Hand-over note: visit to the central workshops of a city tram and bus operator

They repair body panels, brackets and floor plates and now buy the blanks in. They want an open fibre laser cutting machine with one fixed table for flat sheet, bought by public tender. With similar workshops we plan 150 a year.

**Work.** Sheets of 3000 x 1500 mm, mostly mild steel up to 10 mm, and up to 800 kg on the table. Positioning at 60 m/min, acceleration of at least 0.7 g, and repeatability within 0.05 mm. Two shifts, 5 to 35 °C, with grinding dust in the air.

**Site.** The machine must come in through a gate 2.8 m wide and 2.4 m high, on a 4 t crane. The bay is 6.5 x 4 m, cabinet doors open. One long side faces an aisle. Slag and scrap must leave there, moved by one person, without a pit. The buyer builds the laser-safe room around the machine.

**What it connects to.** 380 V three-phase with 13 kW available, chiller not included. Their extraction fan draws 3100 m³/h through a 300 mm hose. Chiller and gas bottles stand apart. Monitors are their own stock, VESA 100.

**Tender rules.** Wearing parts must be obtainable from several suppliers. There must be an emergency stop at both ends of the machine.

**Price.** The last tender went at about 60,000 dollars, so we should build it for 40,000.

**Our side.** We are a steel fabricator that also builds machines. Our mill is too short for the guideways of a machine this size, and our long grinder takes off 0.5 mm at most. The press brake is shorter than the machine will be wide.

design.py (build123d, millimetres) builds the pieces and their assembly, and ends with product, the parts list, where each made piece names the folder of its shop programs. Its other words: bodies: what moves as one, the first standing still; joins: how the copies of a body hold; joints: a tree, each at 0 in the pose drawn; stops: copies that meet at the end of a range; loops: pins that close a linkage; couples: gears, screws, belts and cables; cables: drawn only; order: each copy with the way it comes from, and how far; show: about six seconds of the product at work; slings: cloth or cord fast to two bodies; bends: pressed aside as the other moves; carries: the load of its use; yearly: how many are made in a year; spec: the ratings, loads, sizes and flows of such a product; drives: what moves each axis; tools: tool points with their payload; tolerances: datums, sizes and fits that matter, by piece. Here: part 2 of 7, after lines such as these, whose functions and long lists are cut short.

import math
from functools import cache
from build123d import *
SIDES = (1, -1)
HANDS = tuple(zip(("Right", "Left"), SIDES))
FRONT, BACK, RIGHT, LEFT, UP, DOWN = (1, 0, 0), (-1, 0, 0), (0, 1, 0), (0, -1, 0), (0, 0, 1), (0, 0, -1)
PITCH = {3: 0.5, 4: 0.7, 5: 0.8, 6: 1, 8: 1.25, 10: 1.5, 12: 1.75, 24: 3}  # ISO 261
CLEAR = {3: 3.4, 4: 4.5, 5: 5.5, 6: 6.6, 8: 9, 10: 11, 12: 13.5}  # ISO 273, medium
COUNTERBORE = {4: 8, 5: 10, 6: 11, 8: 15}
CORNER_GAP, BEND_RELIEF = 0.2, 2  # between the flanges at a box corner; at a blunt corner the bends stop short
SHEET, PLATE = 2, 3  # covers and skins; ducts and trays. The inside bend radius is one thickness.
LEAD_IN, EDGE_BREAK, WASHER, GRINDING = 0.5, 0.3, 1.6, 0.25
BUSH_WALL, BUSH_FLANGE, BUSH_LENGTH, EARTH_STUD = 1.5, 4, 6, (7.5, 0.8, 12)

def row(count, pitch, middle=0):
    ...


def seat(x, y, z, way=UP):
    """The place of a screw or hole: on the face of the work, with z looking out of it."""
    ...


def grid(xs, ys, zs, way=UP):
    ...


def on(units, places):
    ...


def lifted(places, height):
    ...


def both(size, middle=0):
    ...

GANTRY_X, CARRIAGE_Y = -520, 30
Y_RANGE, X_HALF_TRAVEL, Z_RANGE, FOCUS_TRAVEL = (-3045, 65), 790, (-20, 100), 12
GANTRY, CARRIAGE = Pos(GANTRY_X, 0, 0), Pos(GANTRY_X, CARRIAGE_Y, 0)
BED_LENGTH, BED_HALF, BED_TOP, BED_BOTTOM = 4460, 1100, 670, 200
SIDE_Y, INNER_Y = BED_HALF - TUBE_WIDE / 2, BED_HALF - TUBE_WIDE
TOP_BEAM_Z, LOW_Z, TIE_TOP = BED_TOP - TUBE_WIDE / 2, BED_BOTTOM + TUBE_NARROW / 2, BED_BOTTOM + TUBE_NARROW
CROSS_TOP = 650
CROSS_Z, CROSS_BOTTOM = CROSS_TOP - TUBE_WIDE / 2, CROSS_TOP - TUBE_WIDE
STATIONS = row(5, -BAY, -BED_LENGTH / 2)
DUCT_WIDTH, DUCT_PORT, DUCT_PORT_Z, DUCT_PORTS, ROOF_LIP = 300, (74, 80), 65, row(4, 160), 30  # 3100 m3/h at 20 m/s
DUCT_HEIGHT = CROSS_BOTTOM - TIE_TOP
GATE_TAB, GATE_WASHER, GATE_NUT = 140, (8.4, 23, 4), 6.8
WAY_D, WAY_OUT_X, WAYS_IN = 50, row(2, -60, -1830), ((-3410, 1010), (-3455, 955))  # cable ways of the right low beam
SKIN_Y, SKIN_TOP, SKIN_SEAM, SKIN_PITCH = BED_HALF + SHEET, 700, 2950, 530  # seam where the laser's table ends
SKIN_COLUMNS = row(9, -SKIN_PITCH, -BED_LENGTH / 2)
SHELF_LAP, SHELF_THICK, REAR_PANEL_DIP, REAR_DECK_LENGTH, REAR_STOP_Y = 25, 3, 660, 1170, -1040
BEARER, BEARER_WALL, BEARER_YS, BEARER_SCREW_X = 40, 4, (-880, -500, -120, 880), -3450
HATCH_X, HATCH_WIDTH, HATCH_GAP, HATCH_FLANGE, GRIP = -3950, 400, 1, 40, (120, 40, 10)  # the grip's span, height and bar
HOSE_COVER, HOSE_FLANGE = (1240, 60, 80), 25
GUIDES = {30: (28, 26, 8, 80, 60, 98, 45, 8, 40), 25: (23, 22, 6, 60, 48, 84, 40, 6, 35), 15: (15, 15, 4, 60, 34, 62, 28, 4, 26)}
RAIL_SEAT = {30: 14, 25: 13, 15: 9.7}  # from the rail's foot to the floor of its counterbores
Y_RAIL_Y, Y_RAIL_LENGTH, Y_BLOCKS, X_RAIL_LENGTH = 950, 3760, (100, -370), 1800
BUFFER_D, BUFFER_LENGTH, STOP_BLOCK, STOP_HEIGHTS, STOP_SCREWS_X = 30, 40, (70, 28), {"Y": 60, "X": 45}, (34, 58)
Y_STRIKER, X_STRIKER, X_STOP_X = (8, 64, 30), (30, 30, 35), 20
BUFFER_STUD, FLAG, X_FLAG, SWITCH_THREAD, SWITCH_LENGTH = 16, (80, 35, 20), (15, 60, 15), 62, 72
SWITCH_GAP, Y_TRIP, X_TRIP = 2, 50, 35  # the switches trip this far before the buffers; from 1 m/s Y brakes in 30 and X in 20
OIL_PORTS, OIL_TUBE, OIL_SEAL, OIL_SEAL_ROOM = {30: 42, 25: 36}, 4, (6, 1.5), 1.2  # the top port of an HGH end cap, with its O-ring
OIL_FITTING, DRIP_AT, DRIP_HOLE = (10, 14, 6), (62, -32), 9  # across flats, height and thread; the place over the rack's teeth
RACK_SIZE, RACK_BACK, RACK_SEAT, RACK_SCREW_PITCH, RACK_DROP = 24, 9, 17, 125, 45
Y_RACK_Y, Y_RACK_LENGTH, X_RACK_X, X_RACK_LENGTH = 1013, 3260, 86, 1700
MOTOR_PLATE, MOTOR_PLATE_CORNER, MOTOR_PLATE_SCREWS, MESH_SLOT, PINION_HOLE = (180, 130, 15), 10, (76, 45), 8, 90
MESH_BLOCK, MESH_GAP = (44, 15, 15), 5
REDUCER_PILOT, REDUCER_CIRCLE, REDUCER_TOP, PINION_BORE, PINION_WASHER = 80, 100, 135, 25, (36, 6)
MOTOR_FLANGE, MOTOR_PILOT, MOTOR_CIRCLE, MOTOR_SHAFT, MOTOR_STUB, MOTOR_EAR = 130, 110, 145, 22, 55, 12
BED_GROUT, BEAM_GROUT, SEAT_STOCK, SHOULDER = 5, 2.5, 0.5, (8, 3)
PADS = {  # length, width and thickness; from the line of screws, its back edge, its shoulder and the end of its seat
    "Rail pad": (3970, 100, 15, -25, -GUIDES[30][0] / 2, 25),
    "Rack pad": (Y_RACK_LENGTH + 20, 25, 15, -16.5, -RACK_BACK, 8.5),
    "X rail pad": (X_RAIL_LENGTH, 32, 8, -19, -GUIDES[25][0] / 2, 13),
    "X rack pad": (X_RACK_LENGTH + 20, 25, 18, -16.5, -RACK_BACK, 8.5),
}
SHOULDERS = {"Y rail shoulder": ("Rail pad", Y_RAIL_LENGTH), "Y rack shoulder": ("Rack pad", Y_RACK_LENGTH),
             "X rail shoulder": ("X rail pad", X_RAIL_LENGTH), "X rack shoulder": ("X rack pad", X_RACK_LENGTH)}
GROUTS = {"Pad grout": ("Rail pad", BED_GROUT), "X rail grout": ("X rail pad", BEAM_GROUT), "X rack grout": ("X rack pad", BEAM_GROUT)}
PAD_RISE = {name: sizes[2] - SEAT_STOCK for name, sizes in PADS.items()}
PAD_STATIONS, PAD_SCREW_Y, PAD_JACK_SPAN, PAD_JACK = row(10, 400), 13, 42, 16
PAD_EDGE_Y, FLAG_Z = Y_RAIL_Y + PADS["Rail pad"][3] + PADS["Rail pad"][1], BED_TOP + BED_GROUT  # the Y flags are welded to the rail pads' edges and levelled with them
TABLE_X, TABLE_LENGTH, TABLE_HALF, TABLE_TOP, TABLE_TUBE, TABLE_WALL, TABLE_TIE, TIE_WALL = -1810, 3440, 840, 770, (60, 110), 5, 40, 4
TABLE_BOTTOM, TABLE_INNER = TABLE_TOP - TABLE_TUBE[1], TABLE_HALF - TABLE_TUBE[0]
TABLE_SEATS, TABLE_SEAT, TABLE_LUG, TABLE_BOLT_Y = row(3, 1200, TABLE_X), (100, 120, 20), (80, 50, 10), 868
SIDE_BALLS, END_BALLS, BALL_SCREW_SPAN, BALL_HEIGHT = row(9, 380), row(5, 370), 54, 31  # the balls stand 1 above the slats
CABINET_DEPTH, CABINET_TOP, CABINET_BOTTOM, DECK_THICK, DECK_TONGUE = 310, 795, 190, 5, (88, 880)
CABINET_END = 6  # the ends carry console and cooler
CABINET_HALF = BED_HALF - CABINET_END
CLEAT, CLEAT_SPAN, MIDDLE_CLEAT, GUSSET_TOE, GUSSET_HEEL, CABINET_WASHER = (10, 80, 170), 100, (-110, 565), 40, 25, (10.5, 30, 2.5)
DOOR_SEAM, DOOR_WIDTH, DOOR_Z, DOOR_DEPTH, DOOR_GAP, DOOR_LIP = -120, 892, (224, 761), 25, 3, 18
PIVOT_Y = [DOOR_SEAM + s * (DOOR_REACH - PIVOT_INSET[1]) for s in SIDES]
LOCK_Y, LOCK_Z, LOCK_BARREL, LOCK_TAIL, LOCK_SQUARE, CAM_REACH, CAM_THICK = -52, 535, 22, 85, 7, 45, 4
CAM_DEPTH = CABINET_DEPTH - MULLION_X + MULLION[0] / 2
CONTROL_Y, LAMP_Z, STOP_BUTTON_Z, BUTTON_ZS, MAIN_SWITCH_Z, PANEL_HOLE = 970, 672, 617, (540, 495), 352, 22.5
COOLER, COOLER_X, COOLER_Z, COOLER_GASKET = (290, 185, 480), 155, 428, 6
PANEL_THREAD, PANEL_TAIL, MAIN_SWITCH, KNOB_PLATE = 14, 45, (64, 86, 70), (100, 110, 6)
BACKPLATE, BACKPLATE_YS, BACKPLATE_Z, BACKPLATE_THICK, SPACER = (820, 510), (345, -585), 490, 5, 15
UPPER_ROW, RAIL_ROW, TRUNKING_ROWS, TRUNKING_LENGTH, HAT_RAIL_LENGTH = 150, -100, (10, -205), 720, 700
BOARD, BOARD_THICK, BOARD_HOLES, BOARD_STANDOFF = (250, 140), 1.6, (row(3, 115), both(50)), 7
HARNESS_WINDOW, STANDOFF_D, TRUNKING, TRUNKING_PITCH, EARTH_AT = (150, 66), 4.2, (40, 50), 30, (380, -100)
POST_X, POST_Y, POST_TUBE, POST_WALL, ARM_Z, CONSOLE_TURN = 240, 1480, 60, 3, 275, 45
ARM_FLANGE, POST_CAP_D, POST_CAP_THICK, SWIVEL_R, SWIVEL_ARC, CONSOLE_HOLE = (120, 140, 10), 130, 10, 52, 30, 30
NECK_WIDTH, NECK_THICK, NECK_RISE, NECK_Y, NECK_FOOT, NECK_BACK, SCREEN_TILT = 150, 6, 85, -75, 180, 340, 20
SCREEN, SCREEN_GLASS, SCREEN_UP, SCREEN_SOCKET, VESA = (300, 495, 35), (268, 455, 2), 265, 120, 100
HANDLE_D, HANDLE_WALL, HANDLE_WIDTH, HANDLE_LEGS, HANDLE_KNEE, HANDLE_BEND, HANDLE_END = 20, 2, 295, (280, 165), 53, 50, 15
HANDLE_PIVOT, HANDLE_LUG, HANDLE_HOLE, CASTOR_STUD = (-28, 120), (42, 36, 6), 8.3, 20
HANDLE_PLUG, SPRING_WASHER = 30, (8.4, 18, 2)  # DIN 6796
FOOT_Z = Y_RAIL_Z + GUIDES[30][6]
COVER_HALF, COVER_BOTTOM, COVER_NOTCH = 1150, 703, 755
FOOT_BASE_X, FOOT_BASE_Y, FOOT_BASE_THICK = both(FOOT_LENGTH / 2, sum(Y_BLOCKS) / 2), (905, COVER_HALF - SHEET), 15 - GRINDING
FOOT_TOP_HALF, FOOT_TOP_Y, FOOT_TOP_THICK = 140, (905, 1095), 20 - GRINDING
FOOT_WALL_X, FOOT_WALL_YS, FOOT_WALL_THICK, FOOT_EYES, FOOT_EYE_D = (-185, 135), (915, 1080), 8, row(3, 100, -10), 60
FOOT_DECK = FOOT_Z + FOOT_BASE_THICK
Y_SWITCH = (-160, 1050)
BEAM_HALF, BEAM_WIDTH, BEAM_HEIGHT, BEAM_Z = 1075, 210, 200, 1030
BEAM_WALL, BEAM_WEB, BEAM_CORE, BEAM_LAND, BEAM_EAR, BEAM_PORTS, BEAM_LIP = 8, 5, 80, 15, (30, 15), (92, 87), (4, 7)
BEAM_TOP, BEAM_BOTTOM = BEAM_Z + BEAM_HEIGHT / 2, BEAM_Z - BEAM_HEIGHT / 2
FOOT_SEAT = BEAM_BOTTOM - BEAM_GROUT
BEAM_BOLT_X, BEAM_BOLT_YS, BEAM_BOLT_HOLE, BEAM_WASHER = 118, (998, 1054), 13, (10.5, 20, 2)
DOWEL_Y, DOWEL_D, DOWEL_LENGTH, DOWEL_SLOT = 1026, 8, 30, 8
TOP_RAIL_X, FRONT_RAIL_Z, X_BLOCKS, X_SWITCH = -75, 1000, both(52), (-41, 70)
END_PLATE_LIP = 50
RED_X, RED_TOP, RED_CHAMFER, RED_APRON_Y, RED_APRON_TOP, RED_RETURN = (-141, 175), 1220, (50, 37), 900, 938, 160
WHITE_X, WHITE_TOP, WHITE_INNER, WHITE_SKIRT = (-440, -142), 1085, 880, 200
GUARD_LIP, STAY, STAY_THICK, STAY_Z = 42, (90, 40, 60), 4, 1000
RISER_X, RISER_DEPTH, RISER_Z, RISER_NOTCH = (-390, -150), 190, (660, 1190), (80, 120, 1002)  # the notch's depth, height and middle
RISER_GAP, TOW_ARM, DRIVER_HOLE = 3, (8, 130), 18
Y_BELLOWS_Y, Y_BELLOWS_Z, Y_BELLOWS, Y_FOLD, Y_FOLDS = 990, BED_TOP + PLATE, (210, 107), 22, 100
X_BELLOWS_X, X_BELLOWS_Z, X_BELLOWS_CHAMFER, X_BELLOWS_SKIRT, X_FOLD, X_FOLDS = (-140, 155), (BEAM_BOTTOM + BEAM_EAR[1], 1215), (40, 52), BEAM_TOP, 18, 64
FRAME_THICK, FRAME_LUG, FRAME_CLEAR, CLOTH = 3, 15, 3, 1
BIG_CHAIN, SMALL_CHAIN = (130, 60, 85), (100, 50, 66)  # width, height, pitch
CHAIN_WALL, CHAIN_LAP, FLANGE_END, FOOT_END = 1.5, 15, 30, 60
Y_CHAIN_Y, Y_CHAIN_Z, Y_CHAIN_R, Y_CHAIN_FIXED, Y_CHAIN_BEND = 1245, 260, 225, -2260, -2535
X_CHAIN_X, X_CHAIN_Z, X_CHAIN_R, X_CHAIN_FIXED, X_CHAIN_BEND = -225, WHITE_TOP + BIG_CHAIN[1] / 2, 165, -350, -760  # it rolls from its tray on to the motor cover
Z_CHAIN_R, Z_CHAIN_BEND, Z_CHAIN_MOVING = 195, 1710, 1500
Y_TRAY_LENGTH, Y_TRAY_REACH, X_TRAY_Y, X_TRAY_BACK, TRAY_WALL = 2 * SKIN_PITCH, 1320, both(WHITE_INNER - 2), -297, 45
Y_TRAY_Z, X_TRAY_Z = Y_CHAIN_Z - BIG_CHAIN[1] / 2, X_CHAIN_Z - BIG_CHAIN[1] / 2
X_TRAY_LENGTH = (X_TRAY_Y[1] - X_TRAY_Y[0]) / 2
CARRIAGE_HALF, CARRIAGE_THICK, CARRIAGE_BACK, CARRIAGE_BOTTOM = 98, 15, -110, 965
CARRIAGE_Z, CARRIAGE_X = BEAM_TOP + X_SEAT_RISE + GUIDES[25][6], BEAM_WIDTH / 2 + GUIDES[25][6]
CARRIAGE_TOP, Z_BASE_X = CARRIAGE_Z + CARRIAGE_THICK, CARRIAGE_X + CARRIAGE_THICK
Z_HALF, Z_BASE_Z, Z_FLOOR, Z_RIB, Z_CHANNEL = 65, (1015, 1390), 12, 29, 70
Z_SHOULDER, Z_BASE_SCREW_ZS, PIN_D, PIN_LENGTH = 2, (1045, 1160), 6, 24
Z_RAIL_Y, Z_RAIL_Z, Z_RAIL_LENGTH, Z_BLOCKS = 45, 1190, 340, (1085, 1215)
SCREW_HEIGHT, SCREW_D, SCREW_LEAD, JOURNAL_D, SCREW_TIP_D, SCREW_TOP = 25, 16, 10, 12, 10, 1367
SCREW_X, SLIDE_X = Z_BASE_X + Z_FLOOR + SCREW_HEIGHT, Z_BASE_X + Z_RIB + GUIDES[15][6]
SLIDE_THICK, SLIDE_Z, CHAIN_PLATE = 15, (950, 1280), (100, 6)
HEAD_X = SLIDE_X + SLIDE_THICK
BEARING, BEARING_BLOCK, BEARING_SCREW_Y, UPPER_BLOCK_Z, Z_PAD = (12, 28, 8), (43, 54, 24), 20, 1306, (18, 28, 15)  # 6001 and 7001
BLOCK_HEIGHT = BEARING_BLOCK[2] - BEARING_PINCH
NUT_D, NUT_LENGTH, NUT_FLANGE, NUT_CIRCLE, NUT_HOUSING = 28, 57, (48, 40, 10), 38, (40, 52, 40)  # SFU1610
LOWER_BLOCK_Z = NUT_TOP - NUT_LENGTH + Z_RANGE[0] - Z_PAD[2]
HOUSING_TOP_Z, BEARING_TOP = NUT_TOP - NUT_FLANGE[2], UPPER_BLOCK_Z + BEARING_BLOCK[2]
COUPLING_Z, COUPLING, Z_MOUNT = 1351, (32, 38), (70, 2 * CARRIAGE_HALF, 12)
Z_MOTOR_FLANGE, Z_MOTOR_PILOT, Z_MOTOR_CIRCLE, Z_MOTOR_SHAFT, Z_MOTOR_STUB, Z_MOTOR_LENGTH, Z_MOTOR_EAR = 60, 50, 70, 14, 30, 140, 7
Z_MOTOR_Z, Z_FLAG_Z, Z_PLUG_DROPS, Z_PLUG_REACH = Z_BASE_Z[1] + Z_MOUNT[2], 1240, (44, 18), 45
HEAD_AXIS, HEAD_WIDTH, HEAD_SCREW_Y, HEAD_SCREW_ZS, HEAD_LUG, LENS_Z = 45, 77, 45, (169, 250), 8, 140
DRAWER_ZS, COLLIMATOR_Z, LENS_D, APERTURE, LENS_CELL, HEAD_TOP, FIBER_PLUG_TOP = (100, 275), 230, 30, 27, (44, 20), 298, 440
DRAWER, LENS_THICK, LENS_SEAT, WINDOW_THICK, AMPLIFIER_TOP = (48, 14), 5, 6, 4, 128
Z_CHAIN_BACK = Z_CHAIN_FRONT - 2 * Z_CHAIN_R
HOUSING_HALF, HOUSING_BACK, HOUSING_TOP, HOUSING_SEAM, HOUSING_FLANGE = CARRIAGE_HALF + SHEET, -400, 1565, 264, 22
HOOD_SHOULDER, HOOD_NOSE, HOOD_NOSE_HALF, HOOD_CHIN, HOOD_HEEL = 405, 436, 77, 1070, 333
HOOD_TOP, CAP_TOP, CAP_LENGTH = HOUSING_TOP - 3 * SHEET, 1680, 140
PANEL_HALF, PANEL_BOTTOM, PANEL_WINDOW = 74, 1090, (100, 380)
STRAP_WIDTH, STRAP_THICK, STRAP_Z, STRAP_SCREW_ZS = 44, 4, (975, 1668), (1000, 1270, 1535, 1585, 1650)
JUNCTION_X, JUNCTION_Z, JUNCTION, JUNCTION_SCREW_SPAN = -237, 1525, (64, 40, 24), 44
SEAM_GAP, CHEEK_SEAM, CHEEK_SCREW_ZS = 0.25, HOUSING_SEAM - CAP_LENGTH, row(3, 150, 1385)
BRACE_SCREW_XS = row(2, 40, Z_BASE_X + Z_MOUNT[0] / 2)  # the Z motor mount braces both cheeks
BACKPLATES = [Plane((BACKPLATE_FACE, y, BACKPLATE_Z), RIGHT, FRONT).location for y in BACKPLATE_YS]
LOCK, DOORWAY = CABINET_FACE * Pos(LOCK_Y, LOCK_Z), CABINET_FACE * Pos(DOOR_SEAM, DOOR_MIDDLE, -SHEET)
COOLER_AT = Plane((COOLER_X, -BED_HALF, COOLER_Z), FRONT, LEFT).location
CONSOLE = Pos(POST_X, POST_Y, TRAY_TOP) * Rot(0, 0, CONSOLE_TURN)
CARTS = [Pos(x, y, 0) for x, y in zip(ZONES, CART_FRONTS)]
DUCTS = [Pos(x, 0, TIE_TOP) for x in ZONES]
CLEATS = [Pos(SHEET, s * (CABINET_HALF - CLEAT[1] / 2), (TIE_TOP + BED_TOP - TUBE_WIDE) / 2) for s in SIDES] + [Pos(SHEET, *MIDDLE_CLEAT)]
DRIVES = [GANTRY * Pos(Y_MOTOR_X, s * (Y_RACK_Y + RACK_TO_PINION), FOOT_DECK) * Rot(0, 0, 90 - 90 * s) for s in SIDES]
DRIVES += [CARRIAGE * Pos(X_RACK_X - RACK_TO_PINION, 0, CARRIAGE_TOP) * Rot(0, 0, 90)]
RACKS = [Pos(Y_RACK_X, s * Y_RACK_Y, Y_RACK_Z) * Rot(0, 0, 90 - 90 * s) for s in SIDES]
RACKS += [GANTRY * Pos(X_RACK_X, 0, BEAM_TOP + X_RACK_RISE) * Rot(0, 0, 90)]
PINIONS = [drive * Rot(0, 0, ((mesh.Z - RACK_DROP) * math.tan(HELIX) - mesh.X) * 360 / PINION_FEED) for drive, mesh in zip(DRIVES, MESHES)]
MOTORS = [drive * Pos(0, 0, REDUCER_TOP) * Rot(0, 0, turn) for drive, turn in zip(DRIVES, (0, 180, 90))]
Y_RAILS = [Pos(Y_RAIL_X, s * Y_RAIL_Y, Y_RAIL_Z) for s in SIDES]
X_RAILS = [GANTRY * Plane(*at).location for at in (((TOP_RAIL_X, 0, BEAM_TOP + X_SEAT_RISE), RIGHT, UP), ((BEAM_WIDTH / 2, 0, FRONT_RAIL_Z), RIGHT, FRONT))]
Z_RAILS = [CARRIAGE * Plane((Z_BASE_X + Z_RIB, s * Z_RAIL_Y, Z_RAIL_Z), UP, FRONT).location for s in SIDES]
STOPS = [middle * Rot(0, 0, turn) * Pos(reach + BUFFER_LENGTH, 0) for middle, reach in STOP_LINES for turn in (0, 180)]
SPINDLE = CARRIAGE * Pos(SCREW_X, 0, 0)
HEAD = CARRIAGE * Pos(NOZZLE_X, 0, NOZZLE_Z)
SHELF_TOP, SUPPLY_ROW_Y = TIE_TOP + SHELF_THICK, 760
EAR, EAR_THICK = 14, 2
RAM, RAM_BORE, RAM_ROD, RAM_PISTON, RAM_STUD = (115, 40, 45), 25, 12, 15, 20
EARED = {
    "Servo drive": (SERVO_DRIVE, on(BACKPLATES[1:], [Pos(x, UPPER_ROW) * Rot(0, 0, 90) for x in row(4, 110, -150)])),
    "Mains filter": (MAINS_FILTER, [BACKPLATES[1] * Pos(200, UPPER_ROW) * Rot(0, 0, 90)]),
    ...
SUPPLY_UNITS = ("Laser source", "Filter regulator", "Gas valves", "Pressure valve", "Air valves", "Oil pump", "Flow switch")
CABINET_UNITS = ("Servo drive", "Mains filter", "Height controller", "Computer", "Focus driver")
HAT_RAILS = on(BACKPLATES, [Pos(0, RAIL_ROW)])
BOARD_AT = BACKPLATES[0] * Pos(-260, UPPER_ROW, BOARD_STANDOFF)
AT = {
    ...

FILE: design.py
    "Handle nut": on(CARTS, [seat(s * (HANDLE_WIDTH - HANDLE_D) / 2, *HANDLE_PIVOT, (-s, 0, 0)) for s in SIDES]),
    **{f"{hand} foot base": [GANTRY * Pos(0, s * Y_RAIL_Y, FOOT_Z)] for hand, s in HANDS},
    "Foot wall": [GANTRY * Pos(0, s * y, FOOT_DECK) for s in SIDES for y in FOOT_WALL_YS],
    "Foot rib": [GANTRY * Pos(FOOT_EYES[1] + FOOT_EYE_D / 2 + 20, s * sum(FOOT_WALL_YS) / 2, FOOT_DECK) for s in SIDES],
    "Foot top": [GANTRY * Pos(0, 0, FOOT_SEAT - FOOT_TOP_THICK) * Rot(0, 0, 90 - 90 * s) * Pos(0, Y_RAIL_Y) for s in SIDES],
    "Beam": [GANTRY * Pos(0, 0, BEAM_Z)],
    "Beam sole": [GANTRY * Pos(0, 0, FOOT_SEAT + BEAM_GROUT / 2) * Rot(90 - 90 * s, 0, 0) for s in SIDES],
    "Dowel": [GANTRY * Pos(BEAM_BOLT_X, s * DOWEL_Y, BEAM_BOTTOM + BEAM_EAR[1] - DOWEL_LENGTH) for s in SIDES],
    "Carriage pin": on([CARRIAGE], grid([CARRIAGE_X - PIN_LENGTH / 2], both(84), [CARRIAGE_Z + CARRIAGE_THICK / 2], FRONT)),
    "Z base pin": on([CARRIAGE], grid([Z_BASE_X - PIN_LENGTH / 2], [0], Z_BASE_SCREW_ZS, FRONT)),
    "Z mount pin": on([CARRIAGE], grid([Z_BASE_X + 7], both(39), [Z_BASE_Z[1] - PIN_LENGTH / 2])),
    **{name: [HEAD * Plane((-HEAD_AXIS - SLIDE_THICK, 0, z), UP, FRONT).location] for name, z in zip(("Head pin", "Diamond pin"), HEAD_SCREW_ZS)},
    "X rail": X_RAILS,
    "X block": on(X_RAILS, [Pos(CARRIAGE_Y + y, 0) * Rot(0, 0, turn) for y, turn in zip(X_BLOCKS, (180, 0))]),
    "X rack": RACKS[2:],
    "X tray": [GANTRY * Pos(-BEAM_WIDTH / 2, y, X_TRAY_Z) for y in row(2, X_TRAY_LENGTH, sum(X_TRAY_Y) / 2)],
    "Y switch": [GANTRY * Pos(Y_SWITCH[0], s * Y_SWITCH[1], FLAG_Z + FLAG[2] + SWITCH_GAP) for s in SIDES],
    "Y switch nut": [GANTRY * seat(Y_SWITCH[0], s * Y_SWITCH[1], z, way) for s in SIDES for z, way in ((FOOT_DECK, UP), (FOOT_Z, DOWN))],
    "X switch": [CARRIAGE * Pos(X_SWITCH[0], s * X_SWITCH[1], BEAM_TOP + X_FLAG[2] + SWITCH_GAP) for s in SIDES],
    "X switch nut": [CARRIAGE * seat(X_SWITCH[0], s * X_SWITCH[1], z, way) * Rot(0, 0, 30) for s in SIDES for z, way in ((CARRIAGE_TOP, UP), (CARRIAGE_Z, DOWN))],
    **{name: DRIVES for name in ("Motor plate", "Reducer case", "Reducer input")},
    **{name: PINIONS for name in ("Reducer output", "Pinion")},
    "Pinion washer": on(PINIONS, [seat(0, 0, -RACK_DROP, DOWN)]),
    "Mesh block": on(DRIVES, [Pos(0, -(MOTOR_PLATE[1] + MESH_BLOCK[1]) / 2 - MESH_GAP)]),
    "Drip fitting": on(DRIVES, [seat(*DRIP_AT, MOTOR_PLATE[2])]),
    **{name: MOTORS[:2] for name in ("Y stator", "Y rotor")},
    **{name: MOTORS[2:] for name in ("X stator", "X rotor")},
    **{f"{hand} {name}": [GANTRY] for hand in ("Right", "Left") for name in ("end plate", "end cover", "motor cover")},
    "Cover stay": [GANTRY * Pos(-BEAM_WIDTH / 2, s * WHITE_INNER, STAY_Z) * Rot(90 - 90 * s, 0, 0) for s in SIDES],
    **dict.fromkeys(("Cable riser", "Riser floor"), [GANTRY * Pos(0, COVER_HALF, 0)]),
    "Tow arm": [GANTRY * Pos(RISER_X[1], 0, FOOT_DECK)],
    "Carriage top": [CARRIAGE * Pos(0, 0, CARRIAGE_Z)],
    "Carriage front": [CARRIAGE * Pos(CARRIAGE_X, 0, CARRIAGE_BOTTOM)],
    "Z base": [CARRIAGE * Pos(Z_BASE_X, 0, Z_BASE_Z[0])],
    "Z rail": Z_RAILS,
    "Z block": on(Z_RAILS, [Pos(z - Z_RAIL_Z, 0) for z in Z_BLOCKS]),
    "Bearing block": [SPINDLE * Pos(0, 0, UPPER_BLOCK_Z), SPINDLE * Pos(0, 0, LOWER_BLOCK_Z) * Rot(180, 0, 0)],
    "Bearing cap": [SPINDLE * Pos(0, 0, BEARING_TOP), SPINDLE * Pos(0, 0, LOWER_BLOCK_Z - BLOCK_HEIGHT) * Rot(180, 0, 0)],
    "Screw nut": [SPINDLE * Pos(0, 0, BEARING_TOP)],
    "Ball screw": [SPINDLE * Pos(0, 0, LOWER_BLOCK_Z)],
    "Ball nut": [SPINDLE * Pos(0, 0, HOUSING_TOP_Z)],
    "Nut housing": [SPINDLE * Pos(0, 0, HOUSING_TOP_Z)],
    "Coupling": [SPINDLE * Pos(0, 0, COUPLING_Z)],
    "Z motor mount": [SPINDLE * Pos(0, 0, Z_BASE_Z[1])],
    "Z stator": [SPINDLE * Pos(0, 0, Z_MOTOR_Z)],
    "Z rotor": [SPINDLE * Pos(0, 0, Z_MOTOR_Z)],
    "Z slide": [CARRIAGE * Pos(SLIDE_X, 0, SLIDE_Z[0])],
    "Z switch": [CARRIAGE * Plane((Z_BASE_X, Z_HALF, Z_FLAG_Z + end), FRONT, RIGHT).location for end in Z_RANGE],
    "Chain plate": [CARRIAGE * Pos(HEAD_X, 0, SLIDE_Z[1])],
    **{name: [HEAD] for name in ("Cutting head", "Ceramic ring", "Locking ring", "Nozzle")},
    "Window drawer": [HEAD * Pos(0, 0, z) for z in DRAWER_ZS],
    "Protective window": [HEAD * Pos(0, 0, z + 5) for z in DRAWER_ZS],
    "Collimator": [HEAD * Pos(0, 0, COLLIMATOR_Z)],
    "Focus carriage": [HEAD * Pos(0, 0, LENS_Z)],
    "Focus lens": [HEAD * Pos(0, 0, LENS_Z + LENS_SEAT)],
    **{name: [CARRIAGE] for name in ("Right housing side", "Left housing side", "Housing lid", "Hood", "Hood panel")},
    "Cover strap": [CARRIAGE * Pos(HOUSING_SEAM, y, 0) for y in (CARRIAGE_HALF, STRAP_THICK - CARRIAGE_HALF)],
    "Cheek strap": [CARRIAGE * Pos(CHEEK_SEAM, y, 0) for y in (CARRIAGE_HALF, STRAP_THICK - CARRIAGE_HALF)],
    "Housing cheek": [CARRIAGE * Pos(0, y, 0) for y in (CARRIAGE_HALF, -HOUSING_HALF)],
    "Cap half": [CARRIAGE * Pos(HOUSING_SEAM, 0, CAP_TOP) * Rot(0, 0, turn) for turn in (180, 0)],
    "Junction box": [CARRIAGE * Plane((JUNCTION_X, -CARRIAGE_HALF, JUNCTION_Z), UP, RIGHT).location],
    "Y front bellows": [Pos(GANTRY_X + RED_X[1], s * Y_BELLOWS_Y, Y_BELLOWS_Z) for s in SIDES],
    "Y rear bellows": [Pos(-BED_LENGTH, s * Y_BELLOWS_Y, Y_BELLOWS_Z) for s in SIDES],
    "Y bed frame": [Pos(x, s * Y_BELLOWS_Y, Y_BELLOWS_Z) * Rot(0, 0, turn) for x, turn in ((0, 180), (-BED_LENGTH, 0)) for s in SIDES],
    "Y gantry frame": [GANTRY * Pos(x, s * Y_BELLOWS_Y, Y_BELLOWS_Z) * Rot(0, 0, turn) for x, turn in ((RED_X[1], 0), (WHITE_X[0], 180)) for s in SIDES],
    "X right bellows": [CARRIAGE * Pos(0, HOUSING_HALF, 0)],
    "X left bellows": [GANTRY * Pos(0, -BEAM_HALF, 0)],
    "X beam frame": [GANTRY * Pos(0, s * (BEAM_HALF - FRAME_THICK / 2), 0) for s in SIDES],
    "X carriage frame": [CARRIAGE * Pos(0, s * (HOUSING_HALF + FRAME_THICK / 2), 0) for s in SIDES],
    "Y chain": [Plane((Y_CHAIN_BEND, Y_CHAIN_Y, Y_CHAIN_Z + Y_CHAIN_R), FRONT, LEFT).location],
    "X chain": [GANTRY * Plane((X_CHAIN_X, X_CHAIN_BEND, X_CHAIN_Z + X_CHAIN_R), RIGHT, FRONT).location],
    "Z chain": [CARRIAGE * Plane((Z_CHAIN_BACK + Z_CHAIN_R, 0, Z_CHAIN_BEND), DOWN, LEFT).location],
    "Y chain foot": [Pos(Y_CHAIN_FIXED, Y_CHAIN_Y, Y_TRAY_Z)],
    "X chain foot": [GANTRY * Pos(X_CHAIN_X, X_CHAIN_FIXED, X_TRAY_Z) * Rot(0, 0, 90)],
    "Z chain foot": [CARRIAGE * Plane((HEAD_X + CHAIN_PLATE[1], 0, Z_CHAIN_MOVING), DOWN, FRONT).location],
    "Y chain flange": [GANTRY * Plane((RISER_X[0], Y_CHAIN_Y, Y_CHAIN_Z + 2 * Y_CHAIN_R), RIGHT, BACK).location],
    "X chain flange": [CARRIAGE * Plane((X_CHAIN_X, -HOUSING_HALF, X_CHAIN_Z + 2 * X_CHAIN_R), FRONT, LEFT).location],
    "Z chain flange": [CARRIAGE * Plane((Z_CHAIN_BACK, 0, HOUSING_TOP), RIGHT, UP).location],
}
AT["Ball transfer"] = on(AT["Table side"], [Pos(x, 0, TABLE_TUBE[1] / 2) for x in SIDE_BALLS]) + on(AT["Table end"], [Pos(x, 0, TABLE_TUBE[1] / 2) for x in END_BALLS])
AT["Z pad"] = lifted(AT["Bearing block"], -Z_PAD[2])
AT["Fixed outer ring"] = AT["Fixed inner ring"] = [SPINDLE * Pos(0, 0, BEARING_TOP - n * BEARING[2]) for n in (2, 1)]
AT["Lower outer ring"] = AT["Lower inner ring"] = lifted(AT["Bearing block"][1:], BLOCK_HEIGHT - BEARING[2])
AT["Board standoff"] = on([BOARD_AT], grid(*BOARD_HOLES, [-BOARD_STANDOFF - BACKPLATE_THICK]))
AT["Handle plug"] = on(AT["Handle"], grid(both(HANDLE_WIDTH / 2), [HANDLE_END], [0], RIGHT))
AT.update({name: on(AT[pad], [Pos(0, PADS[pad][4], SEAT_STOCK)]) for name, (pad, length) in SHOULDERS.items()})
AT.update({name: lifted(AT[pad], -PAD_RISE[pad]) for name, (pad, thickness) in GROUTS.items()})
AT["Pad jack"] = on(AT["Pad grout"], grid(PAD_STATIONS, both(PAD_JACK_SPAN / 2, PAD_SCREW_Y), [PAD_JACK - BED_GROUT]))
AT["Stay pin"] = AT["Door post"] + AT["Anchor post"]
BLOCK_PORTS = {axis: on(AT[f"{axis} block"], [seat(OIL_PORTS[size], 0, GUIDES[size][6])]) for axis, size in (("Y", 30), ("X", 25))}
AT["Oil seal"] = lifted(BLOCK_PORTS["Y"] + BLOCK_PORTS["X"], -OIL_SEAL_ROOM / 2)
AT["Oil fitting"] = lifted(BLOCK_PORTS["Y"], FOOT_BASE_THICK) + lifted(BLOCK_PORTS["X"], CARRIAGE_THICK)

# Bushes in the cable ways, and a stud or screw of its own for each earth wire
AT["Way bush"] = grid(WAY_OUT_X, [BED_HALF], [LOW_Z], RIGHT) + [seat(*way, TIE_TOP) for way in WAYS_IN]
AT["Small bush"] = [seat(POST_X, CABINET_HALF, ARM_Z, LEFT), CONSOLE * Pos(0, 0, NECK_THICK), seat(SHEET, REAR_STOP_Y, STOP_BUTTON_Z, FRONT)]
AT["Core bush"] = [GANTRY * seat(0, s * (BEAM_HALF + PLATE), BEAM_Z, (0, s, 0)) for s in SIDES]
AT["Harness bush"] = [Plane((SHEET, SIDE_Y, LOW_Z), RIGHT, FRONT).location]
AT["Notch trim"] = [GANTRY * Plane((WHITE_X[1], COVER_HALF, RISER_NOTCH[2]), BACK, RIGHT).location]
EARTHED = {
    **{f"{hand} backplate-1": plate * Pos(*EARTH_AT) for (hand, s), plate in zip(HANDS, BACKPLATES)},
    **{f"{hand} shell-1": seat(200, y - s * 80, CABINET_BOTTOM + SHEET) for (hand, s), y in zip(HANDS, PIVOT_Y)},
    **{f"{hand} door-1": seat(CABINET_DEPTH - SHEET, y - s * 50, DOOR_Z[0] + 110, BACK) for (hand, s), y in zip(HANDS, PIVOT_Y)},
    "Shelf-1": seat(-3560, 820, SHELF_TOP),
    "Right foot base-1": GANTRY * seat(-170, 1120, FOOT_DECK),
}
EARTH_SEATS = [CARRIAGE * seat(TOP_RAIL_X, 0, CARRIAGE_TOP), CARRIAGE * seat(SLIDE_X + SLIDE_THICK / 2, -Z_HALF, Z_FLAG_Z, LEFT)]
AT["Earth stud"] = list(EARTHED.values())
AT["Earth washer"], AT["Earth nut"] = lifted(AT["Earth stud"], EARTH_STUD[1]) + EARTH_SEATS, lifted(AT["Earth stud"], EARTH_STUD[1] + WASHER)


def rail_seats(size, length):
    return grid(row(int((length - 30) // GUIDES[size][3]) + 1, GUIDES[size][3]), [0], [RAIL_SEAT[size]])


def block_seats(size, grip=0):
    return grid(both(GUIDES[size][8] / 2), both(GUIDES[size][8] / 2), [GUIDES[size][6] + grip])


def rack_seats(length):
    return grid(row(round(length / RACK_SCREW_PITCH), RACK_SCREW_PITCH), [0], [RACK_SEAT])


def ear_seats(size):
    return grid(both((size[0] + EAR) / 2), row(2, size[1] - EAR) if size[1] > 200 or size == RAM else [0], [EAR_THICK])


def circle_seats(circle, z, way=UP):
    return grid(both(circle / math.sqrt(8)), both(circle / math.sqrt(8)), [z], way)


def foot_seats(chain):
    return grid([FOOT_END / 2], both(chain[0] / 2 - 20), [CHAIN_WALL])


def flange_seats(chain):
    return grid(both(chain[0] / 2 + 10), [0], [FRAME_THICK])


def ears(*names):
    return [place for name in names for place in on(AT[name], ear_seats(EARED[name][0]))]


def side_seats(unit, xs, y, zs):
    """Seats on both flanks of a unit."""
    return [unit * place for s in SIDES for place in grid(xs, [s * y], zs, (0, s, 0))]


SOCKET, BUTTON, SUNK = "ISO4762", "ISO7380", "ISO10642"
RIGHT_SKIN_SEATS = grid(SKIN_COLUMNS, [SKIN_Y], (LOW_Z, TOP_BEAM_Z), RIGHT)
TRAY_SEATS, FEED_SEATS = RIGHT_SKIN_SEATS[8:16:2], RIGHT_SKIN_SEATS[7:11:2]
Y_FRAME_SEATS = grid([FRAME_THICK], both(60), [Y_BELLOWS[1] + 6], FRONT)
X_FRAME_X, X_FRAME_ZS = X_BELLOWS_X[1] + 10, (990, 1140)
CLAMP_SEAT, COUPLING_SEATS = seat(18, 6, 111, RIGHT), grid([11], [4], (6, COUPLING[1] - 6), RIGHT)
HOOD_PANEL_SEATS = grid([HOOD_NOSE + SHEET], both(PANEL_HALF - 12), (PANEL_BOTTOM + 20, HOOD_TOP - 25), FRONT)
SWITCH_SEATS, GRIP_SEATS = grid((8, 21), [0], [12]), grid(both(GRIP[0] / 2), [0], [0], DOWN)
KNOB_SEATS, LOCK_SEATS = grid([0], both(36), KNOB_PLATE[2:]), grid([0], (-LOCK_TAIL, -25), [0], DOWN)
COOLER_SEATS = grid(both(COOLER[0] / 2 - 25), both(COOLER[2] / 2 - 35), [COOLER_GASKET], DOWN)
VESA_SEATS, JUNCTION_SEATS = grid(both(VESA / 2), both(VESA / 2), [0], DOWN), grid(both(JUNCTION_SCREW_SPAN / 2), [0], [0], DOWN)

# name: standard, thread, length, and the seats of their heads. Those on gantry, carriage and slide are set with threadlocker.
SCREWS = {
    "Roof screw": (BUTTON, 5, 10, [place for duct in DUCTS for place in side_seats(duct, both(420), DUCT_WIDTH / 2 + SHEET, [DUCT_HEIGHT - 15])]),
    "Cylinder screw": (SOCKET, 5, 10, ears("Damper cylinder")),
    "Gate screw": (SOCKET, 8, 25, lifted(AT["Gate washer"][1::2], GATE_WASHER[2])),
    "Pad screw": (SUNK, 8, 30, on(AT["Rail pad"], grid(PAD_STATIONS, [PAD_SCREW_Y], [0]))),
    "Y rail screw": (SOCKET, 8, 25, on(Y_RAILS, rail_seats(30, Y_RAIL_LENGTH))),
    "Y rack screw": (SOCKET, 6, 30, on(RACKS[:2], rack_seats(Y_RACK_LENGTH))),
    "Y stop screw": (SOCKET, 8, 65, on(STOPS[:4], grid(STOP_SCREWS_X, [0], [STOP_HEIGHTS["Y"] - 9]))),
    "X stop screw": (SOCKET, 8, 50, on(STOPS[4:], grid(STOP_SCREWS_X, [0], [STOP_HEIGHTS["X"] - 9]))),
    "Y striker screw": (SOCKET, 6, 20, on(AT["Y striker"], grid(Y_STRIKER[:1], both(24), [-FOOT_BASE_THICK / 2], FRONT))),
    "X striker screw": (SOCKET, 6, 20, on(AT["X striker"], grid(both(8), [0], [CARRIAGE_THICK - 6.5]))),
    "Table bolt": (SOCKET, 12, 30, grid(TABLE_SEATS, both(TABLE_BOLT_Y)[::-1], [TABLE_BOTTOM + TABLE_LUG[2]])),
    "Transfer screw": (BUTTON, 5, 8, on(AT["Ball transfer"], grid(both(BALL_SCREW_SPAN / 2), [0], [SHEET]))),
    "Supply unit screw": (SOCKET, 5, 10, ears(*SUPPLY_UNITS)),
    "Rear deck screw": (BUTTON, 6, 12, grid(STATIONS[4:], row(4, 540), [CROSS_TOP + PLATE])),
    "Bearer screw": (BUTTON, 5, 10, grid([BEARER_SCREW_X], BEARER_YS, [CROSS_TOP + PLATE])),
    "Grip screw": (BUTTON, 5, 12, on(AT["Hatch"], lifted(GRIP_SEATS, PLATE))),
    "Rear panel screw": (BUTTON, 6, 12, grid([-BED_LENGTH - PLATE], row(4, 540), (LOW_Z, CROSS_Z), BACK)),
    "Skin screw": (BUTTON, 6, 12, [s for s in RIGHT_SKIN_SEATS if s not in TRAY_SEATS + FEED_SEATS] + grid(SKIN_COLUMNS, [-SKIN_Y], (LOW_Z, TOP_BEAM_Z), LEFT)),
    "Y tray screw": (BUTTON, 6, 16, lifted(TRAY_SEATS, PLATE)),
    "Hose cover screw": (BUTTON, 5, 10, on(AT["Hose cover"], grid(row(4, 390), [SHEET], both((HOSE_COVER[2] + HOSE_FLANGE + 5) / 2), RIGHT))),
    "Feed cover screw": (BUTTON, 6, 16, lifted(FEED_SEATS, SHEET)),
    "Feed wall screw": (BUTTON, 5, 10, grid(row(2, 150, -2085), [Y_TRAY_REACH + SHEET], [Y_CHAIN_Z], RIGHT)),
    "Cabinet bolt": (SOCKET, 10, 16, grid([SHEET + CABINET_WASHER[2]], row(4, 480), (LOW_Z, CROSS_Z), FRONT)),
    "Cleat bolt": (SOCKET, 10, 25, on(CLEATS, grid(CLEAT[:1], [0], both(CLEAT_SPAN / 2), FRONT))),
    "Backplate screw": (SOCKET, 6, 30, on(BACKPLATES, grid(both(280), (LOW_Z - BACKPLATE_Z, CROSS_Z - 15 - BACKPLATE_Z), [0]))),
    "Device screw": (SOCKET, 5, 8, ears(*CABINET_UNITS)),
    "Distributor screw": (SOCKET, 5, 10, ears("Foot distributor", "Carriage distributor")),
    "Hat rail screw": (BUTTON, 4, 6, on(HAT_RAILS, grid(both(HAT_RAIL_LENGTH / 2 - 12), [0], [1]))),
    "Trunking screw": (BUTTON, 4, 6, on(AT["Trunking"], grid(both(TRUNKING_LENGTH / 2 - 30), [0], [SHEET]))),
    "Earth screw": (SOCKET, 6, 12, lifted(EARTH_SEATS, WASHER)),
    "Board screw": (SOCKET, 3, 6, lifted(AT["Board standoff"], BACKPLATE_THICK + BOARD_STANDOFF + BOARD_THICK)),
    "Cooler screw": (SOCKET, 6, 25, on([COOLER_AT], lifted(COOLER_SEATS, COOLER_GASKET + CABINET_END))),
    "Knob screw": (BUTTON, 4, 16, on(AT["Main switch knob"], KNOB_SEATS)),
    "Lock screw": (BUTTON, 4, 8, on([LOCK], lifted(LOCK_SEATS, SHEET))),
    "Cam screw": (BUTTON, 5, 10, [LOCK * seat(0, 0, -CAM_DEPTH - CAM_THICK, DOWN)]),
    "Deck screw": (SUNK, 5, 12, grid((40, CABINET_DEPTH - 40), row(4, 690), [CABINET_TOP + DECK_THICK])),
    "Arm screw": (SOCKET, 8, 16, on(AT["Arm flange"], grid(both(ARM_FLANGE[0] / 2 - 14), both(ARM_FLANGE[1] / 2 - 16), [-CABINET_END], DOWN))),
    "Swivel screw": (SOCKET, 8, 20, on([CONSOLE], grid(both(SWIVEL_R), [0], [NECK_THICK + WASHER]))),
    "Screen screw": (SOCKET, 4, 12, on(AT["Screen"], lifted(VESA_SEATS, NECK_THICK))),
    "Handle bolt": (SOCKET, 8, 40, lifted(AT["Handle washer"], SPRING_WASHER[2])),
    "Y block screw": (SOCKET, 8, 25, on(AT["Y block"], block_seats(30, FOOT_BASE_THICK + WASHER))),
    "Beam bolt": (SOCKET, 10, 35, on([GANTRY], grid(both(BEAM_BOLT_X), [s * y for s in SIDES for y in BEAM_BOLT_YS], [BEAM_BOTTOM + BEAM_EAR[1] + BEAM_WASHER[2]]))),
    "X rail screw": (SOCKET, 6, 35, on(X_RAILS, rail_seats(25, X_RAIL_LENGTH))),
    "X rack screw": (SOCKET, 6, 50, on(RACKS[2:], rack_seats(X_RACK_LENGTH))),
    "X flag screw": (SUNK, 5, 25, on(AT["X flag"], grid([0], both(15), X_FLAG[2:]))),
    "X tray screw": (BUTTON, 6, 10, on(AT["X tray"], grid([-SHEET], row(3, 380), [-30], BACK))),

    "End plate screw": (SOCKET, 8, 20, side_seats(GANTRY, both(BEAM_PORTS[0]), BEAM_HALF + PLATE, both(BEAM_PORTS[1], BEAM_Z))),
    "End cover screw": (BUTTON, 5, 12, side_seats(GANTRY, (-110, 130), COVER_HALF, [FOOT_Z + FOOT_BASE_THICK / 2])),
    "Cover top screw": (BUTTON, 5, 10, on([GANTRY], grid((-100, 80), both(BEAM_HALF + END_PLATE_LIP - 14), [RED_TOP]))),
    "Motor cover screw": (BUTTON, 5, 12, side_seats(GANTRY, (-415, -300), COVER_HALF, [FOOT_Z + FOOT_BASE_THICK / 2])),
    "Stay screw": (BUTTON, 6, 12, on(AT["Cover stay"], grid([-STAY_THICK], [-22], both(15), BACK))),
    "Skirt screw": (BUTTON, 5, 10, on(AT["Cover stay"], [seat(20 - STAY[0], -STAY_THICK, 0, LEFT)])),
    "Riser screw": (SOCKET, 5, 16, on(AT["Tow arm"], grid(TOW_ARM[:1], both(70, COVER_HALF + RISER_DEPTH / 2), both(50, TOW_ARM[1] / 2), FRONT))),
    "Reducer screw": (SOCKET, 8, 20, on(DRIVES, circle_seats(REDUCER_CIRCLE, 8.5, DOWN))),
    "Motor screw": (SOCKET, 8, 25, on(DRIVES, circle_seats(MOTOR_CIRCLE, REDUCER_TOP + MOTOR_EAR))),
    "Hub screw": (SOCKET, 6, 20, on(DRIVES, [CLAMP_SEAT])),
    "Pinion screw": (SUNK, 8, 25, lifted(AT["Pinion washer"], PINION_WASHER[1])),
    "Mesh screw": (SOCKET, 8, 30, on(DRIVES, grid(both(MOTOR_PLATE_SCREWS[0]), both(MOTOR_PLATE_SCREWS[1]), [MOTOR_PLATE[2] + WASHER]))),
    "Mesh block screw": (SOCKET, 6, 25, on(AT["Mesh block"], grid(both(13), [0], MESH_BLOCK[2:]))),
    "Draw screw": (SOCKET, 6, 35, on(AT["Mesh block"], [seat(0, -MESH_BLOCK[1] / 2, MESH_BLOCK[2] / 2, LEFT)])),
    "Top block screw": (SOCKET, 6, 16, on(AT["X block"][:2], block_seats(25, CARRIAGE_THICK - 6.5))),
    "Front block screw": (SOCKET, 6, 16, on(AT["X block"][2:], block_seats(25, CARRIAGE_THICK - 6.5))),
    "Carriage screw": (SOCKET, 6, 25, on([CARRIAGE], grid([Z_BASE_X - 6.5], row(4, 42), [CARRIAGE_Z + CARRIAGE_THICK / 2], FRONT))),
    "Z base screw": (SOCKET, 6, 20, on([CARRIAGE], grid([Z_BASE_X + Z_FLOOR - 6.5], both(20), Z_BASE_SCREW_ZS, FRONT))),
    "Z rail screw": (SOCKET, 4, 20, on(Z_RAILS, rail_seats(15, Z_RAIL_LENGTH))),
    "Z block screw": (SOCKET, 4, 12, on(AT["Z block"], block_seats(15, SLIDE_THICK / 2))),
    "Bearing block screw": (SOCKET, 5, 45, on(AT["Bearing block"], grid([BEARING_BLOCK[0] - SCREW_HEIGHT - 7], both(BEARING_SCREW_Y), [8], FRONT))),
    "Bearing cap screw": (SOCKET, 4, 10, on(AT["Bearing cap"], grid([0], both(BEARING_SCREW_Y), [PLATE]))),
    "Ball nut screw": (SOCKET, 5, 20, on(AT["Ball nut"], grid([0], both(NUT_CIRCLE / 2), [NUT_FLANGE[2]]))),
    "Nut housing screw": (SOCKET, 5, 20, on(AT["Nut housing"], grid([NUT_HOUSING[0] / 2 + SLIDE_THICK - 5.5], both(20), (-22, -34), FRONT))),
    "Coupling screw": (SOCKET, 4, 12, on(AT["Coupling"], COUPLING_SEATS)),
    "Z mount screw": (SOCKET, 6, 25, on([CARRIAGE], grid([Z_BASE_X + 12], both(50), [Z_MOTOR_Z]))),
    "Z motor screw": (SOCKET, 5, 16, on(AT["Z stator"], circle_seats(Z_MOTOR_CIRCLE, Z_MOTOR_EAR))),
    "Z switch screw": (SOCKET, 3, 20, on(AT["Z switch"], SWITCH_SEATS)),
    "Z flag": (SOCKET, 8, 12, [CARRIAGE * seat(SLIDE_X + SLIDE_THICK / 2, Z_HALF, Z_FLAG_Z, RIGHT)]),
    "Chain plate screw": (SOCKET, 6, 16, on(AT["Chain plate"], grid(CHAIN_PLATE[1:], both(30), [-15], FRONT))),
    "Head screw": (SOCKET, 6, 20, on([HEAD], grid([HEAD_LUG - HEAD_AXIS], both(HEAD_SCREW_Y), HEAD_SCREW_ZS, FRONT))),
    "Housing screw": (BUTTON, 5, 12, side_seats(CARRIAGE, row(3, 70, 45), HOUSING_HALF, [CARRIAGE_Z + CARRIAGE_THICK / 2])),
    "Lid screw": (BUTTON, 4, 8, on([CARRIAGE], grid(row(3, 210, -150), both(HOUSING_HALF - 14), [HOUSING_TOP])
                                   + grid([HOUSING_BACK], both(HOUSING_HALF - 14), (1250, 1500), BACK))),
    "Strap screw": (BUTTON, 4, 6, side_seats(CARRIAGE, [HOUSING_SEAM - 11], HOUSING_HALF, STRAP_SCREW_ZS[:3])),
    "Cheek screw": (BUTTON, 4, 6, side_seats(CARRIAGE, both(11, CHEEK_SEAM), HOUSING_HALF, CHEEK_SCREW_ZS)),
    "Brace screw": (BUTTON, 5, 12, side_seats(CARRIAGE, BRACE_SCREW_XS, HOUSING_HALF, [Z_MOTOR_Z - Z_MOUNT[2] / 2])),
    "Hood screw": (BUTTON, 4, 6, side_seats(CARRIAGE, [HOUSING_SEAM + 11], HOUSING_HALF, STRAP_SCREW_ZS[:3])),
    "Cap screw": (BUTTON, 4, 6, side_seats(CARRIAGE, both(11, HOUSING_SEAM), HOUSING_HALF, STRAP_SCREW_ZS[3:])),
    "Hood panel screw": (BUTTON, 4, 8, on([CARRIAGE], HOOD_PANEL_SEATS)),
    "Junction screw": (SOCKET, 5, 10, on(AT["Junction box"], lifted(JUNCTION_SEATS, SHEET))),
    "Y bed frame screw": (BUTTON, 4, 10, on(AT["Y bed frame"], Y_FRAME_SEATS)),
    "Y gantry frame screw": (BUTTON, 4, 8, on(AT["Y gantry frame"], Y_FRAME_SEATS)),
    "X beam frame screw": (BUTTON, 4, 10, [GANTRY * seat(X_FRAME_X, s * (BEAM_HALF - FRAME_THICK), z, (0, -s, 0)) for s in SIDES for z in X_FRAME_ZS]),
    "X carriage frame screw": (BUTTON, 4, 8, side_seats(CARRIAGE, [X_FRAME_X], HOUSING_HALF + FRAME_THICK, X_FRAME_ZS)),
    **{f"{axis} chain foot screw": (BUTTON, 5, 8, on(AT[f"{axis} chain foot"], foot_seats(chain))) for axis, chain in zip("YXZ", (BIG_CHAIN, BIG_CHAIN, SMALL_CHAIN))},
    **{f"{axis} chain flange screw": (BUTTON, 5, 10, on(AT[f"{axis} chain flange"], flange_seats(chain))) for axis, chain in zip("YXZ", (BIG_CHAIN, BIG_CHAIN, SMALL_CHAIN))},
}
AT.update({name: seats for name, (standard, d, length, seats) in SCREWS.items()})
AT["Mesh washer"], AT["Block washer"], AT["Swivel washer"] = (lifted(AT[f"{name} screw"], -WASHER) for name in ("Mesh", "Y block", "Swivel"))
AT["Spacer"] = lifted(AT["Backplate screw"], -BACKPLATE_THICK - SPACER)
AT["Cabinet washer"], AT["Beam washer"] = lifted(AT["Cabinet bolt"], -CABINET_WASHER[2]), lifted(AT["Beam bolt"], -BEAM_WASHER[2])


def sided(piece, seats, *sizes):
    return [(f"{hand} {piece}-1", [place for place in seats if s * place.position.Y > 0], *sizes) for hand, s in HANDS]


# The sheet that takes press nuts, the seats of their screws, the thread, what the screws clamp, and the sheet's thickness
NUT_ROWS = [
    *[(f"Duct-{k + 1}", AT["Roof screw"][4 * k:4 * k + 4], 5, SHEET, PLATE) for k in range(len(DUCTS))],
    ("Shelf-1", AT["Supply unit screw"] + AT["Cylinder screw"], 5, EAR_THICK, SHELF_THICK),
    ("Right rear skin-1", AT["Hose cover screw"][:4], 5, SHEET, SHEET),
    ("Right skin-1", AT["Hose cover screw"][4:], 5, SHEET, SHEET),
    ("Y tray-1", AT["Feed wall screw"], 5, SHEET, PLATE),
    *sided("shell", AT["Deck screw"], 5, DECK_THICK, SHEET),
    *sided("shell", AT["Y bed frame screw"][:4], 4, FRAME_THICK, SHEET),
    ("Rear panel-1", AT["Y bed frame screw"][4:], 4, FRAME_THICK, PLATE),
    ("Y tray-1", AT["Y chain foot screw"], 5, CHAIN_WALL, PLATE),
    ("X tray-1", AT["X chain foot screw"], 5, CHAIN_WALL, SHEET),
    *sided("end plate", AT["Cover top screw"], 5, SHEET, PLATE),
    *sided("end plate", AT["X beam frame screw"], 4, FRAME_THICK, PLATE),
    *sided("end cover", AT["Y gantry frame screw"][:4], 4, FRAME_THICK, SHEET),
    *sided("motor cover", AT["Y gantry frame screw"][4:], 4, FRAME_THICK, SHEET),
    *sided("motor cover", AT["Skirt screw"], 5, STAY_THICK, SHEET),
    ("Cable riser-1", AT["Riser screw"], 5, TOW_ARM[0], PLATE),
    ("Cable riser-1", AT["Y chain flange screw"], 5, FRAME_THICK, PLATE),
    *sided("housing side", AT["Lid screw"], 4, SHEET, SHEET),
    *[(f"Housing cheek-{k + 1}", AT["X carriage frame screw"][2 * k:2 * k + 2], 4, FRAME_THICK, SHEET) for k in range(2)],
    ("Left housing side-1", AT["X chain flange screw"], 5, FRAME_THICK, SHEET),
    ("Housing lid-1", AT["Z chain flange screw"], 5, FRAME_THICK, SHEET),
    ("Hood-1", AT["Hood panel screw"], 4, SHEET, SHEET),
]
NUTS_IN = {}
for host, screw_seats, thread, grip, gauge in NUT_ROWS:
    for nut_seat in on(screw_seats, [seat(0, 0, -grip - gauge, DOWN)]):
        AT.setdefault(f"M{thread} press nut", []).append(nut_seat)
        NUTS_IN.setdefault(host, []).append(f"M{thread} press nut-{len(AT[f'M{thread} press nut'])}")


# Features

CUT = Mode.SUBTRACT
STANDING, HANGING = (Align.CENTER, Align.CENTER, Align.MIN), (Align.CENTER, Align.CENTER, Align.MAX)


def block(xs, ys, zs, mode=Mode.ADD):
    low, high = zip(*map(sorted, (xs, ys, zs)))
    with Locations(low):
        Box(*(b - a for a, b in zip(low, high)), align=Align.MIN, mode=mode)


def rods(seats, d, length, mode=Mode.ADD):
    with Locations(*seats):
        Cylinder(d / 2, length, align=STANDING, mode=mode)


def disc(d, z0, z1, mode=Mode.ADD):
    rods([seat(0, 0, z0)], d, z1 - z0, mode)


def holes(seats, d, depth):
    with Locations(*seats):
        Cylinder(d / 2, depth, align=HANGING, mode=CUT)


def prism(plane, corners, depth, both_ways=False, mode=Mode.ADD):
    with BuildSketch(plane) as outline:
        Polygon(*corners, align=None)
    extrude(outline.sketch, depth, dir=plane.z_dir, both=both_ways, mode=mode)


def spin(profile, mode=Mode.ADD):
    with BuildSketch(Plane.XZ) as half:
        Polygon(*profile, align=None)
    revolve(half.sketch, Axis.Z, mode=mode)


def hexagon(across_flats, z0, z1, mode=Mode.ADD):
    with BuildSketch(Plane.XY.offset(z0)) as outline:
        RegularPolygon(across_flats / 2, 6, major_radius=False)
    extrude(outline.sketch, z1 - z0, mode=mode)


def windows(plane, centres, size, depth, corner=3):
    with BuildSketch(plane) as outline:
        with Locations(*centres):
            RectangleRounded(*size, corner)
    extrude(outline.sketch, depth, both=True, mode=CUT)


def box_tube(plane, width, height, wall, length):
    with BuildSketch(plane) as section:
        RectangleRounded(width, height, 1.5 * wall)
        RectangleRounded(width - 2 * wall, height - 2 * wall, 0.5 * wall, mode=CUT)
    extrude(section.sketch, length / 2, both=True)


def rectangle(xs, ys):
    return [(xs[0], ys[0]), (xs[1], ys[0]), (xs[1], ys[1]), (xs[0], ys[1])]


def left_of(a, b):
    along = (Vector(b) - Vector(a)).normalized()
    return Vector(-along.Y, along.X)


def shifted_corner(corner, normals, shifts):
    """Where two edges meet once each is shifted along its normal."""
    (m, n), (p, q) = normals, shifts
    cross = m.X * n.Y - m.Y * n.X
    return Vector(corner) + (Vector(p * n.Y - q * m.Y, q * m.X - p * n.X) / cross if abs(cross) > 1e-9 else m * p)


def beside(path, shift):
    """The open path shifted to its left."""
    normals = [left_of(a, b) for a, b in zip(path, path[1:])]
    return [shifted_corner(corner, pair, (shift, shift)) for corner, pair in zip(path, zip(normals[:1] + normals, normals + normals[-1:]))]


def strip(plane, path, thickness, width, both_ways=False):
    """Sheet that is bent along a path; the metal lies to the path's left."""
    far = beside(path, thickness)
    turns_left = [left_of(a, b).dot(Vector(c) - Vector(b)) > 0 for a, b, c in zip(path, path[1:], path[2:])]
    with BuildSketch(plane) as section:
        with BuildLine():
            FilletPolyline(*path, radius=[thickness * (1 + left) for left in turns_left])
            FilletPolyline(*far, radius=[thickness * (2 - left) for left in turns_left])
            Line(path[0], far[0])
            Line(path[-1], far[-1])
        make_face()
    extrude(section.sketch, width, dir=plane.z_dir, both=both_ways)


def pan(plane, outline, legs, thickness=SHEET):
    """Sheet with flanges: the outline runs anticlockwise over the outer sizes, legs gives the height on each flanged edge."""
    count, bend = len(outline), 2 * thickness
    normals = [left_of(outline[k], outline[(k + 1) % count]) for k in range(count)]
    base = [shifted_corner(outline[k], (normals[k - 1], normals[k]), (bend * ((k - 1) % count in legs), bend * (k in legs))) for k in range(count)]
    prism(plane, base, thickness)
    for k, height in legs.items():
        start, end, inward = base[k], base[(k + 1) % count], normals[k]
        across = Plane(plane.from_local_coords(start), plane.x_dir * inward.X + plane.y_dir * inward.Y, plane.x_dir * inward.Y - plane.y_dir * inward.X)
        length = (end - start).length
        turns = [inward.get_angle(normals[n % count]) * (n % count in legs) for n in (k - 1, k + 1)]
        reliefs, ears = [BEND_RELIEF * (0 < turn < 80) for turn in turns], [(thickness - CORNER_GAP) * math.tan(math.radians(turn) / 2) for turn in turns]
        with BuildSketch(across.offset(reliefs[0])) as curve:
            with Locations((0, bend)):
                Circle(bend)
                Circle(thickness, mode=CUT)
                Rectangle(bend, bend, align=Align.MAX, mode=Mode.INTERSECT)
        extrude(curve.sketch, length - sum(reliefs), dir=across.z_dir)
        prism(across.offset(-ears[0]), rectangle((-bend, -thickness), (bend, height)), length + sum(ears))


def own(piece, seats):
    """Seats of the machine, as they lie on a piece."""
    return [AT[piece][0].inverse() * place for place in seats]


def clearance_holes(piece, *screws):
    for name in screws:
        standard, d, length, seats = SCREWS[name]
        holes(own(piece, seats), CLEAR[d], length)


def counterbores(seats, d, length):
    holes(seats, CLEAR[d], length)
    rods(seats, COUNTERBORE[d], 2 * d, CUT)


def counterbored_holes(piece, *screws):
    for name in screws:
        standard, d, length, seats = SCREWS[name]
        counterbores(own(piece, seats), d, length)


def blind_taps(seats, d, length):
    """The thread runs two pitches past the screw's tip, the core hole three more."""
    thread, core = length + 2 * PITCH[d], round(d - PITCH[d] + 0.01, 1) / 2
    drilled = thread + 3 * PITCH[d]
    with BuildPart(mode=Mode.PRIVATE) as cutter:
        spin([(0, 0), (d / 2, 0), (d / 2, -thread), (core, -thread), (core, -drilled), (0, -drilled - 0.6 * core)])
    with Locations(*seats):
        add(cutter.part, mode=CUT)


def tapped_holes(piece, *screws, through=0):
    for name in screws:
        standard, d, length, seats = SCREWS[name]
        holes(own(piece, seats), d, through) if through else blind_taps(own(piece, seats), d, length)
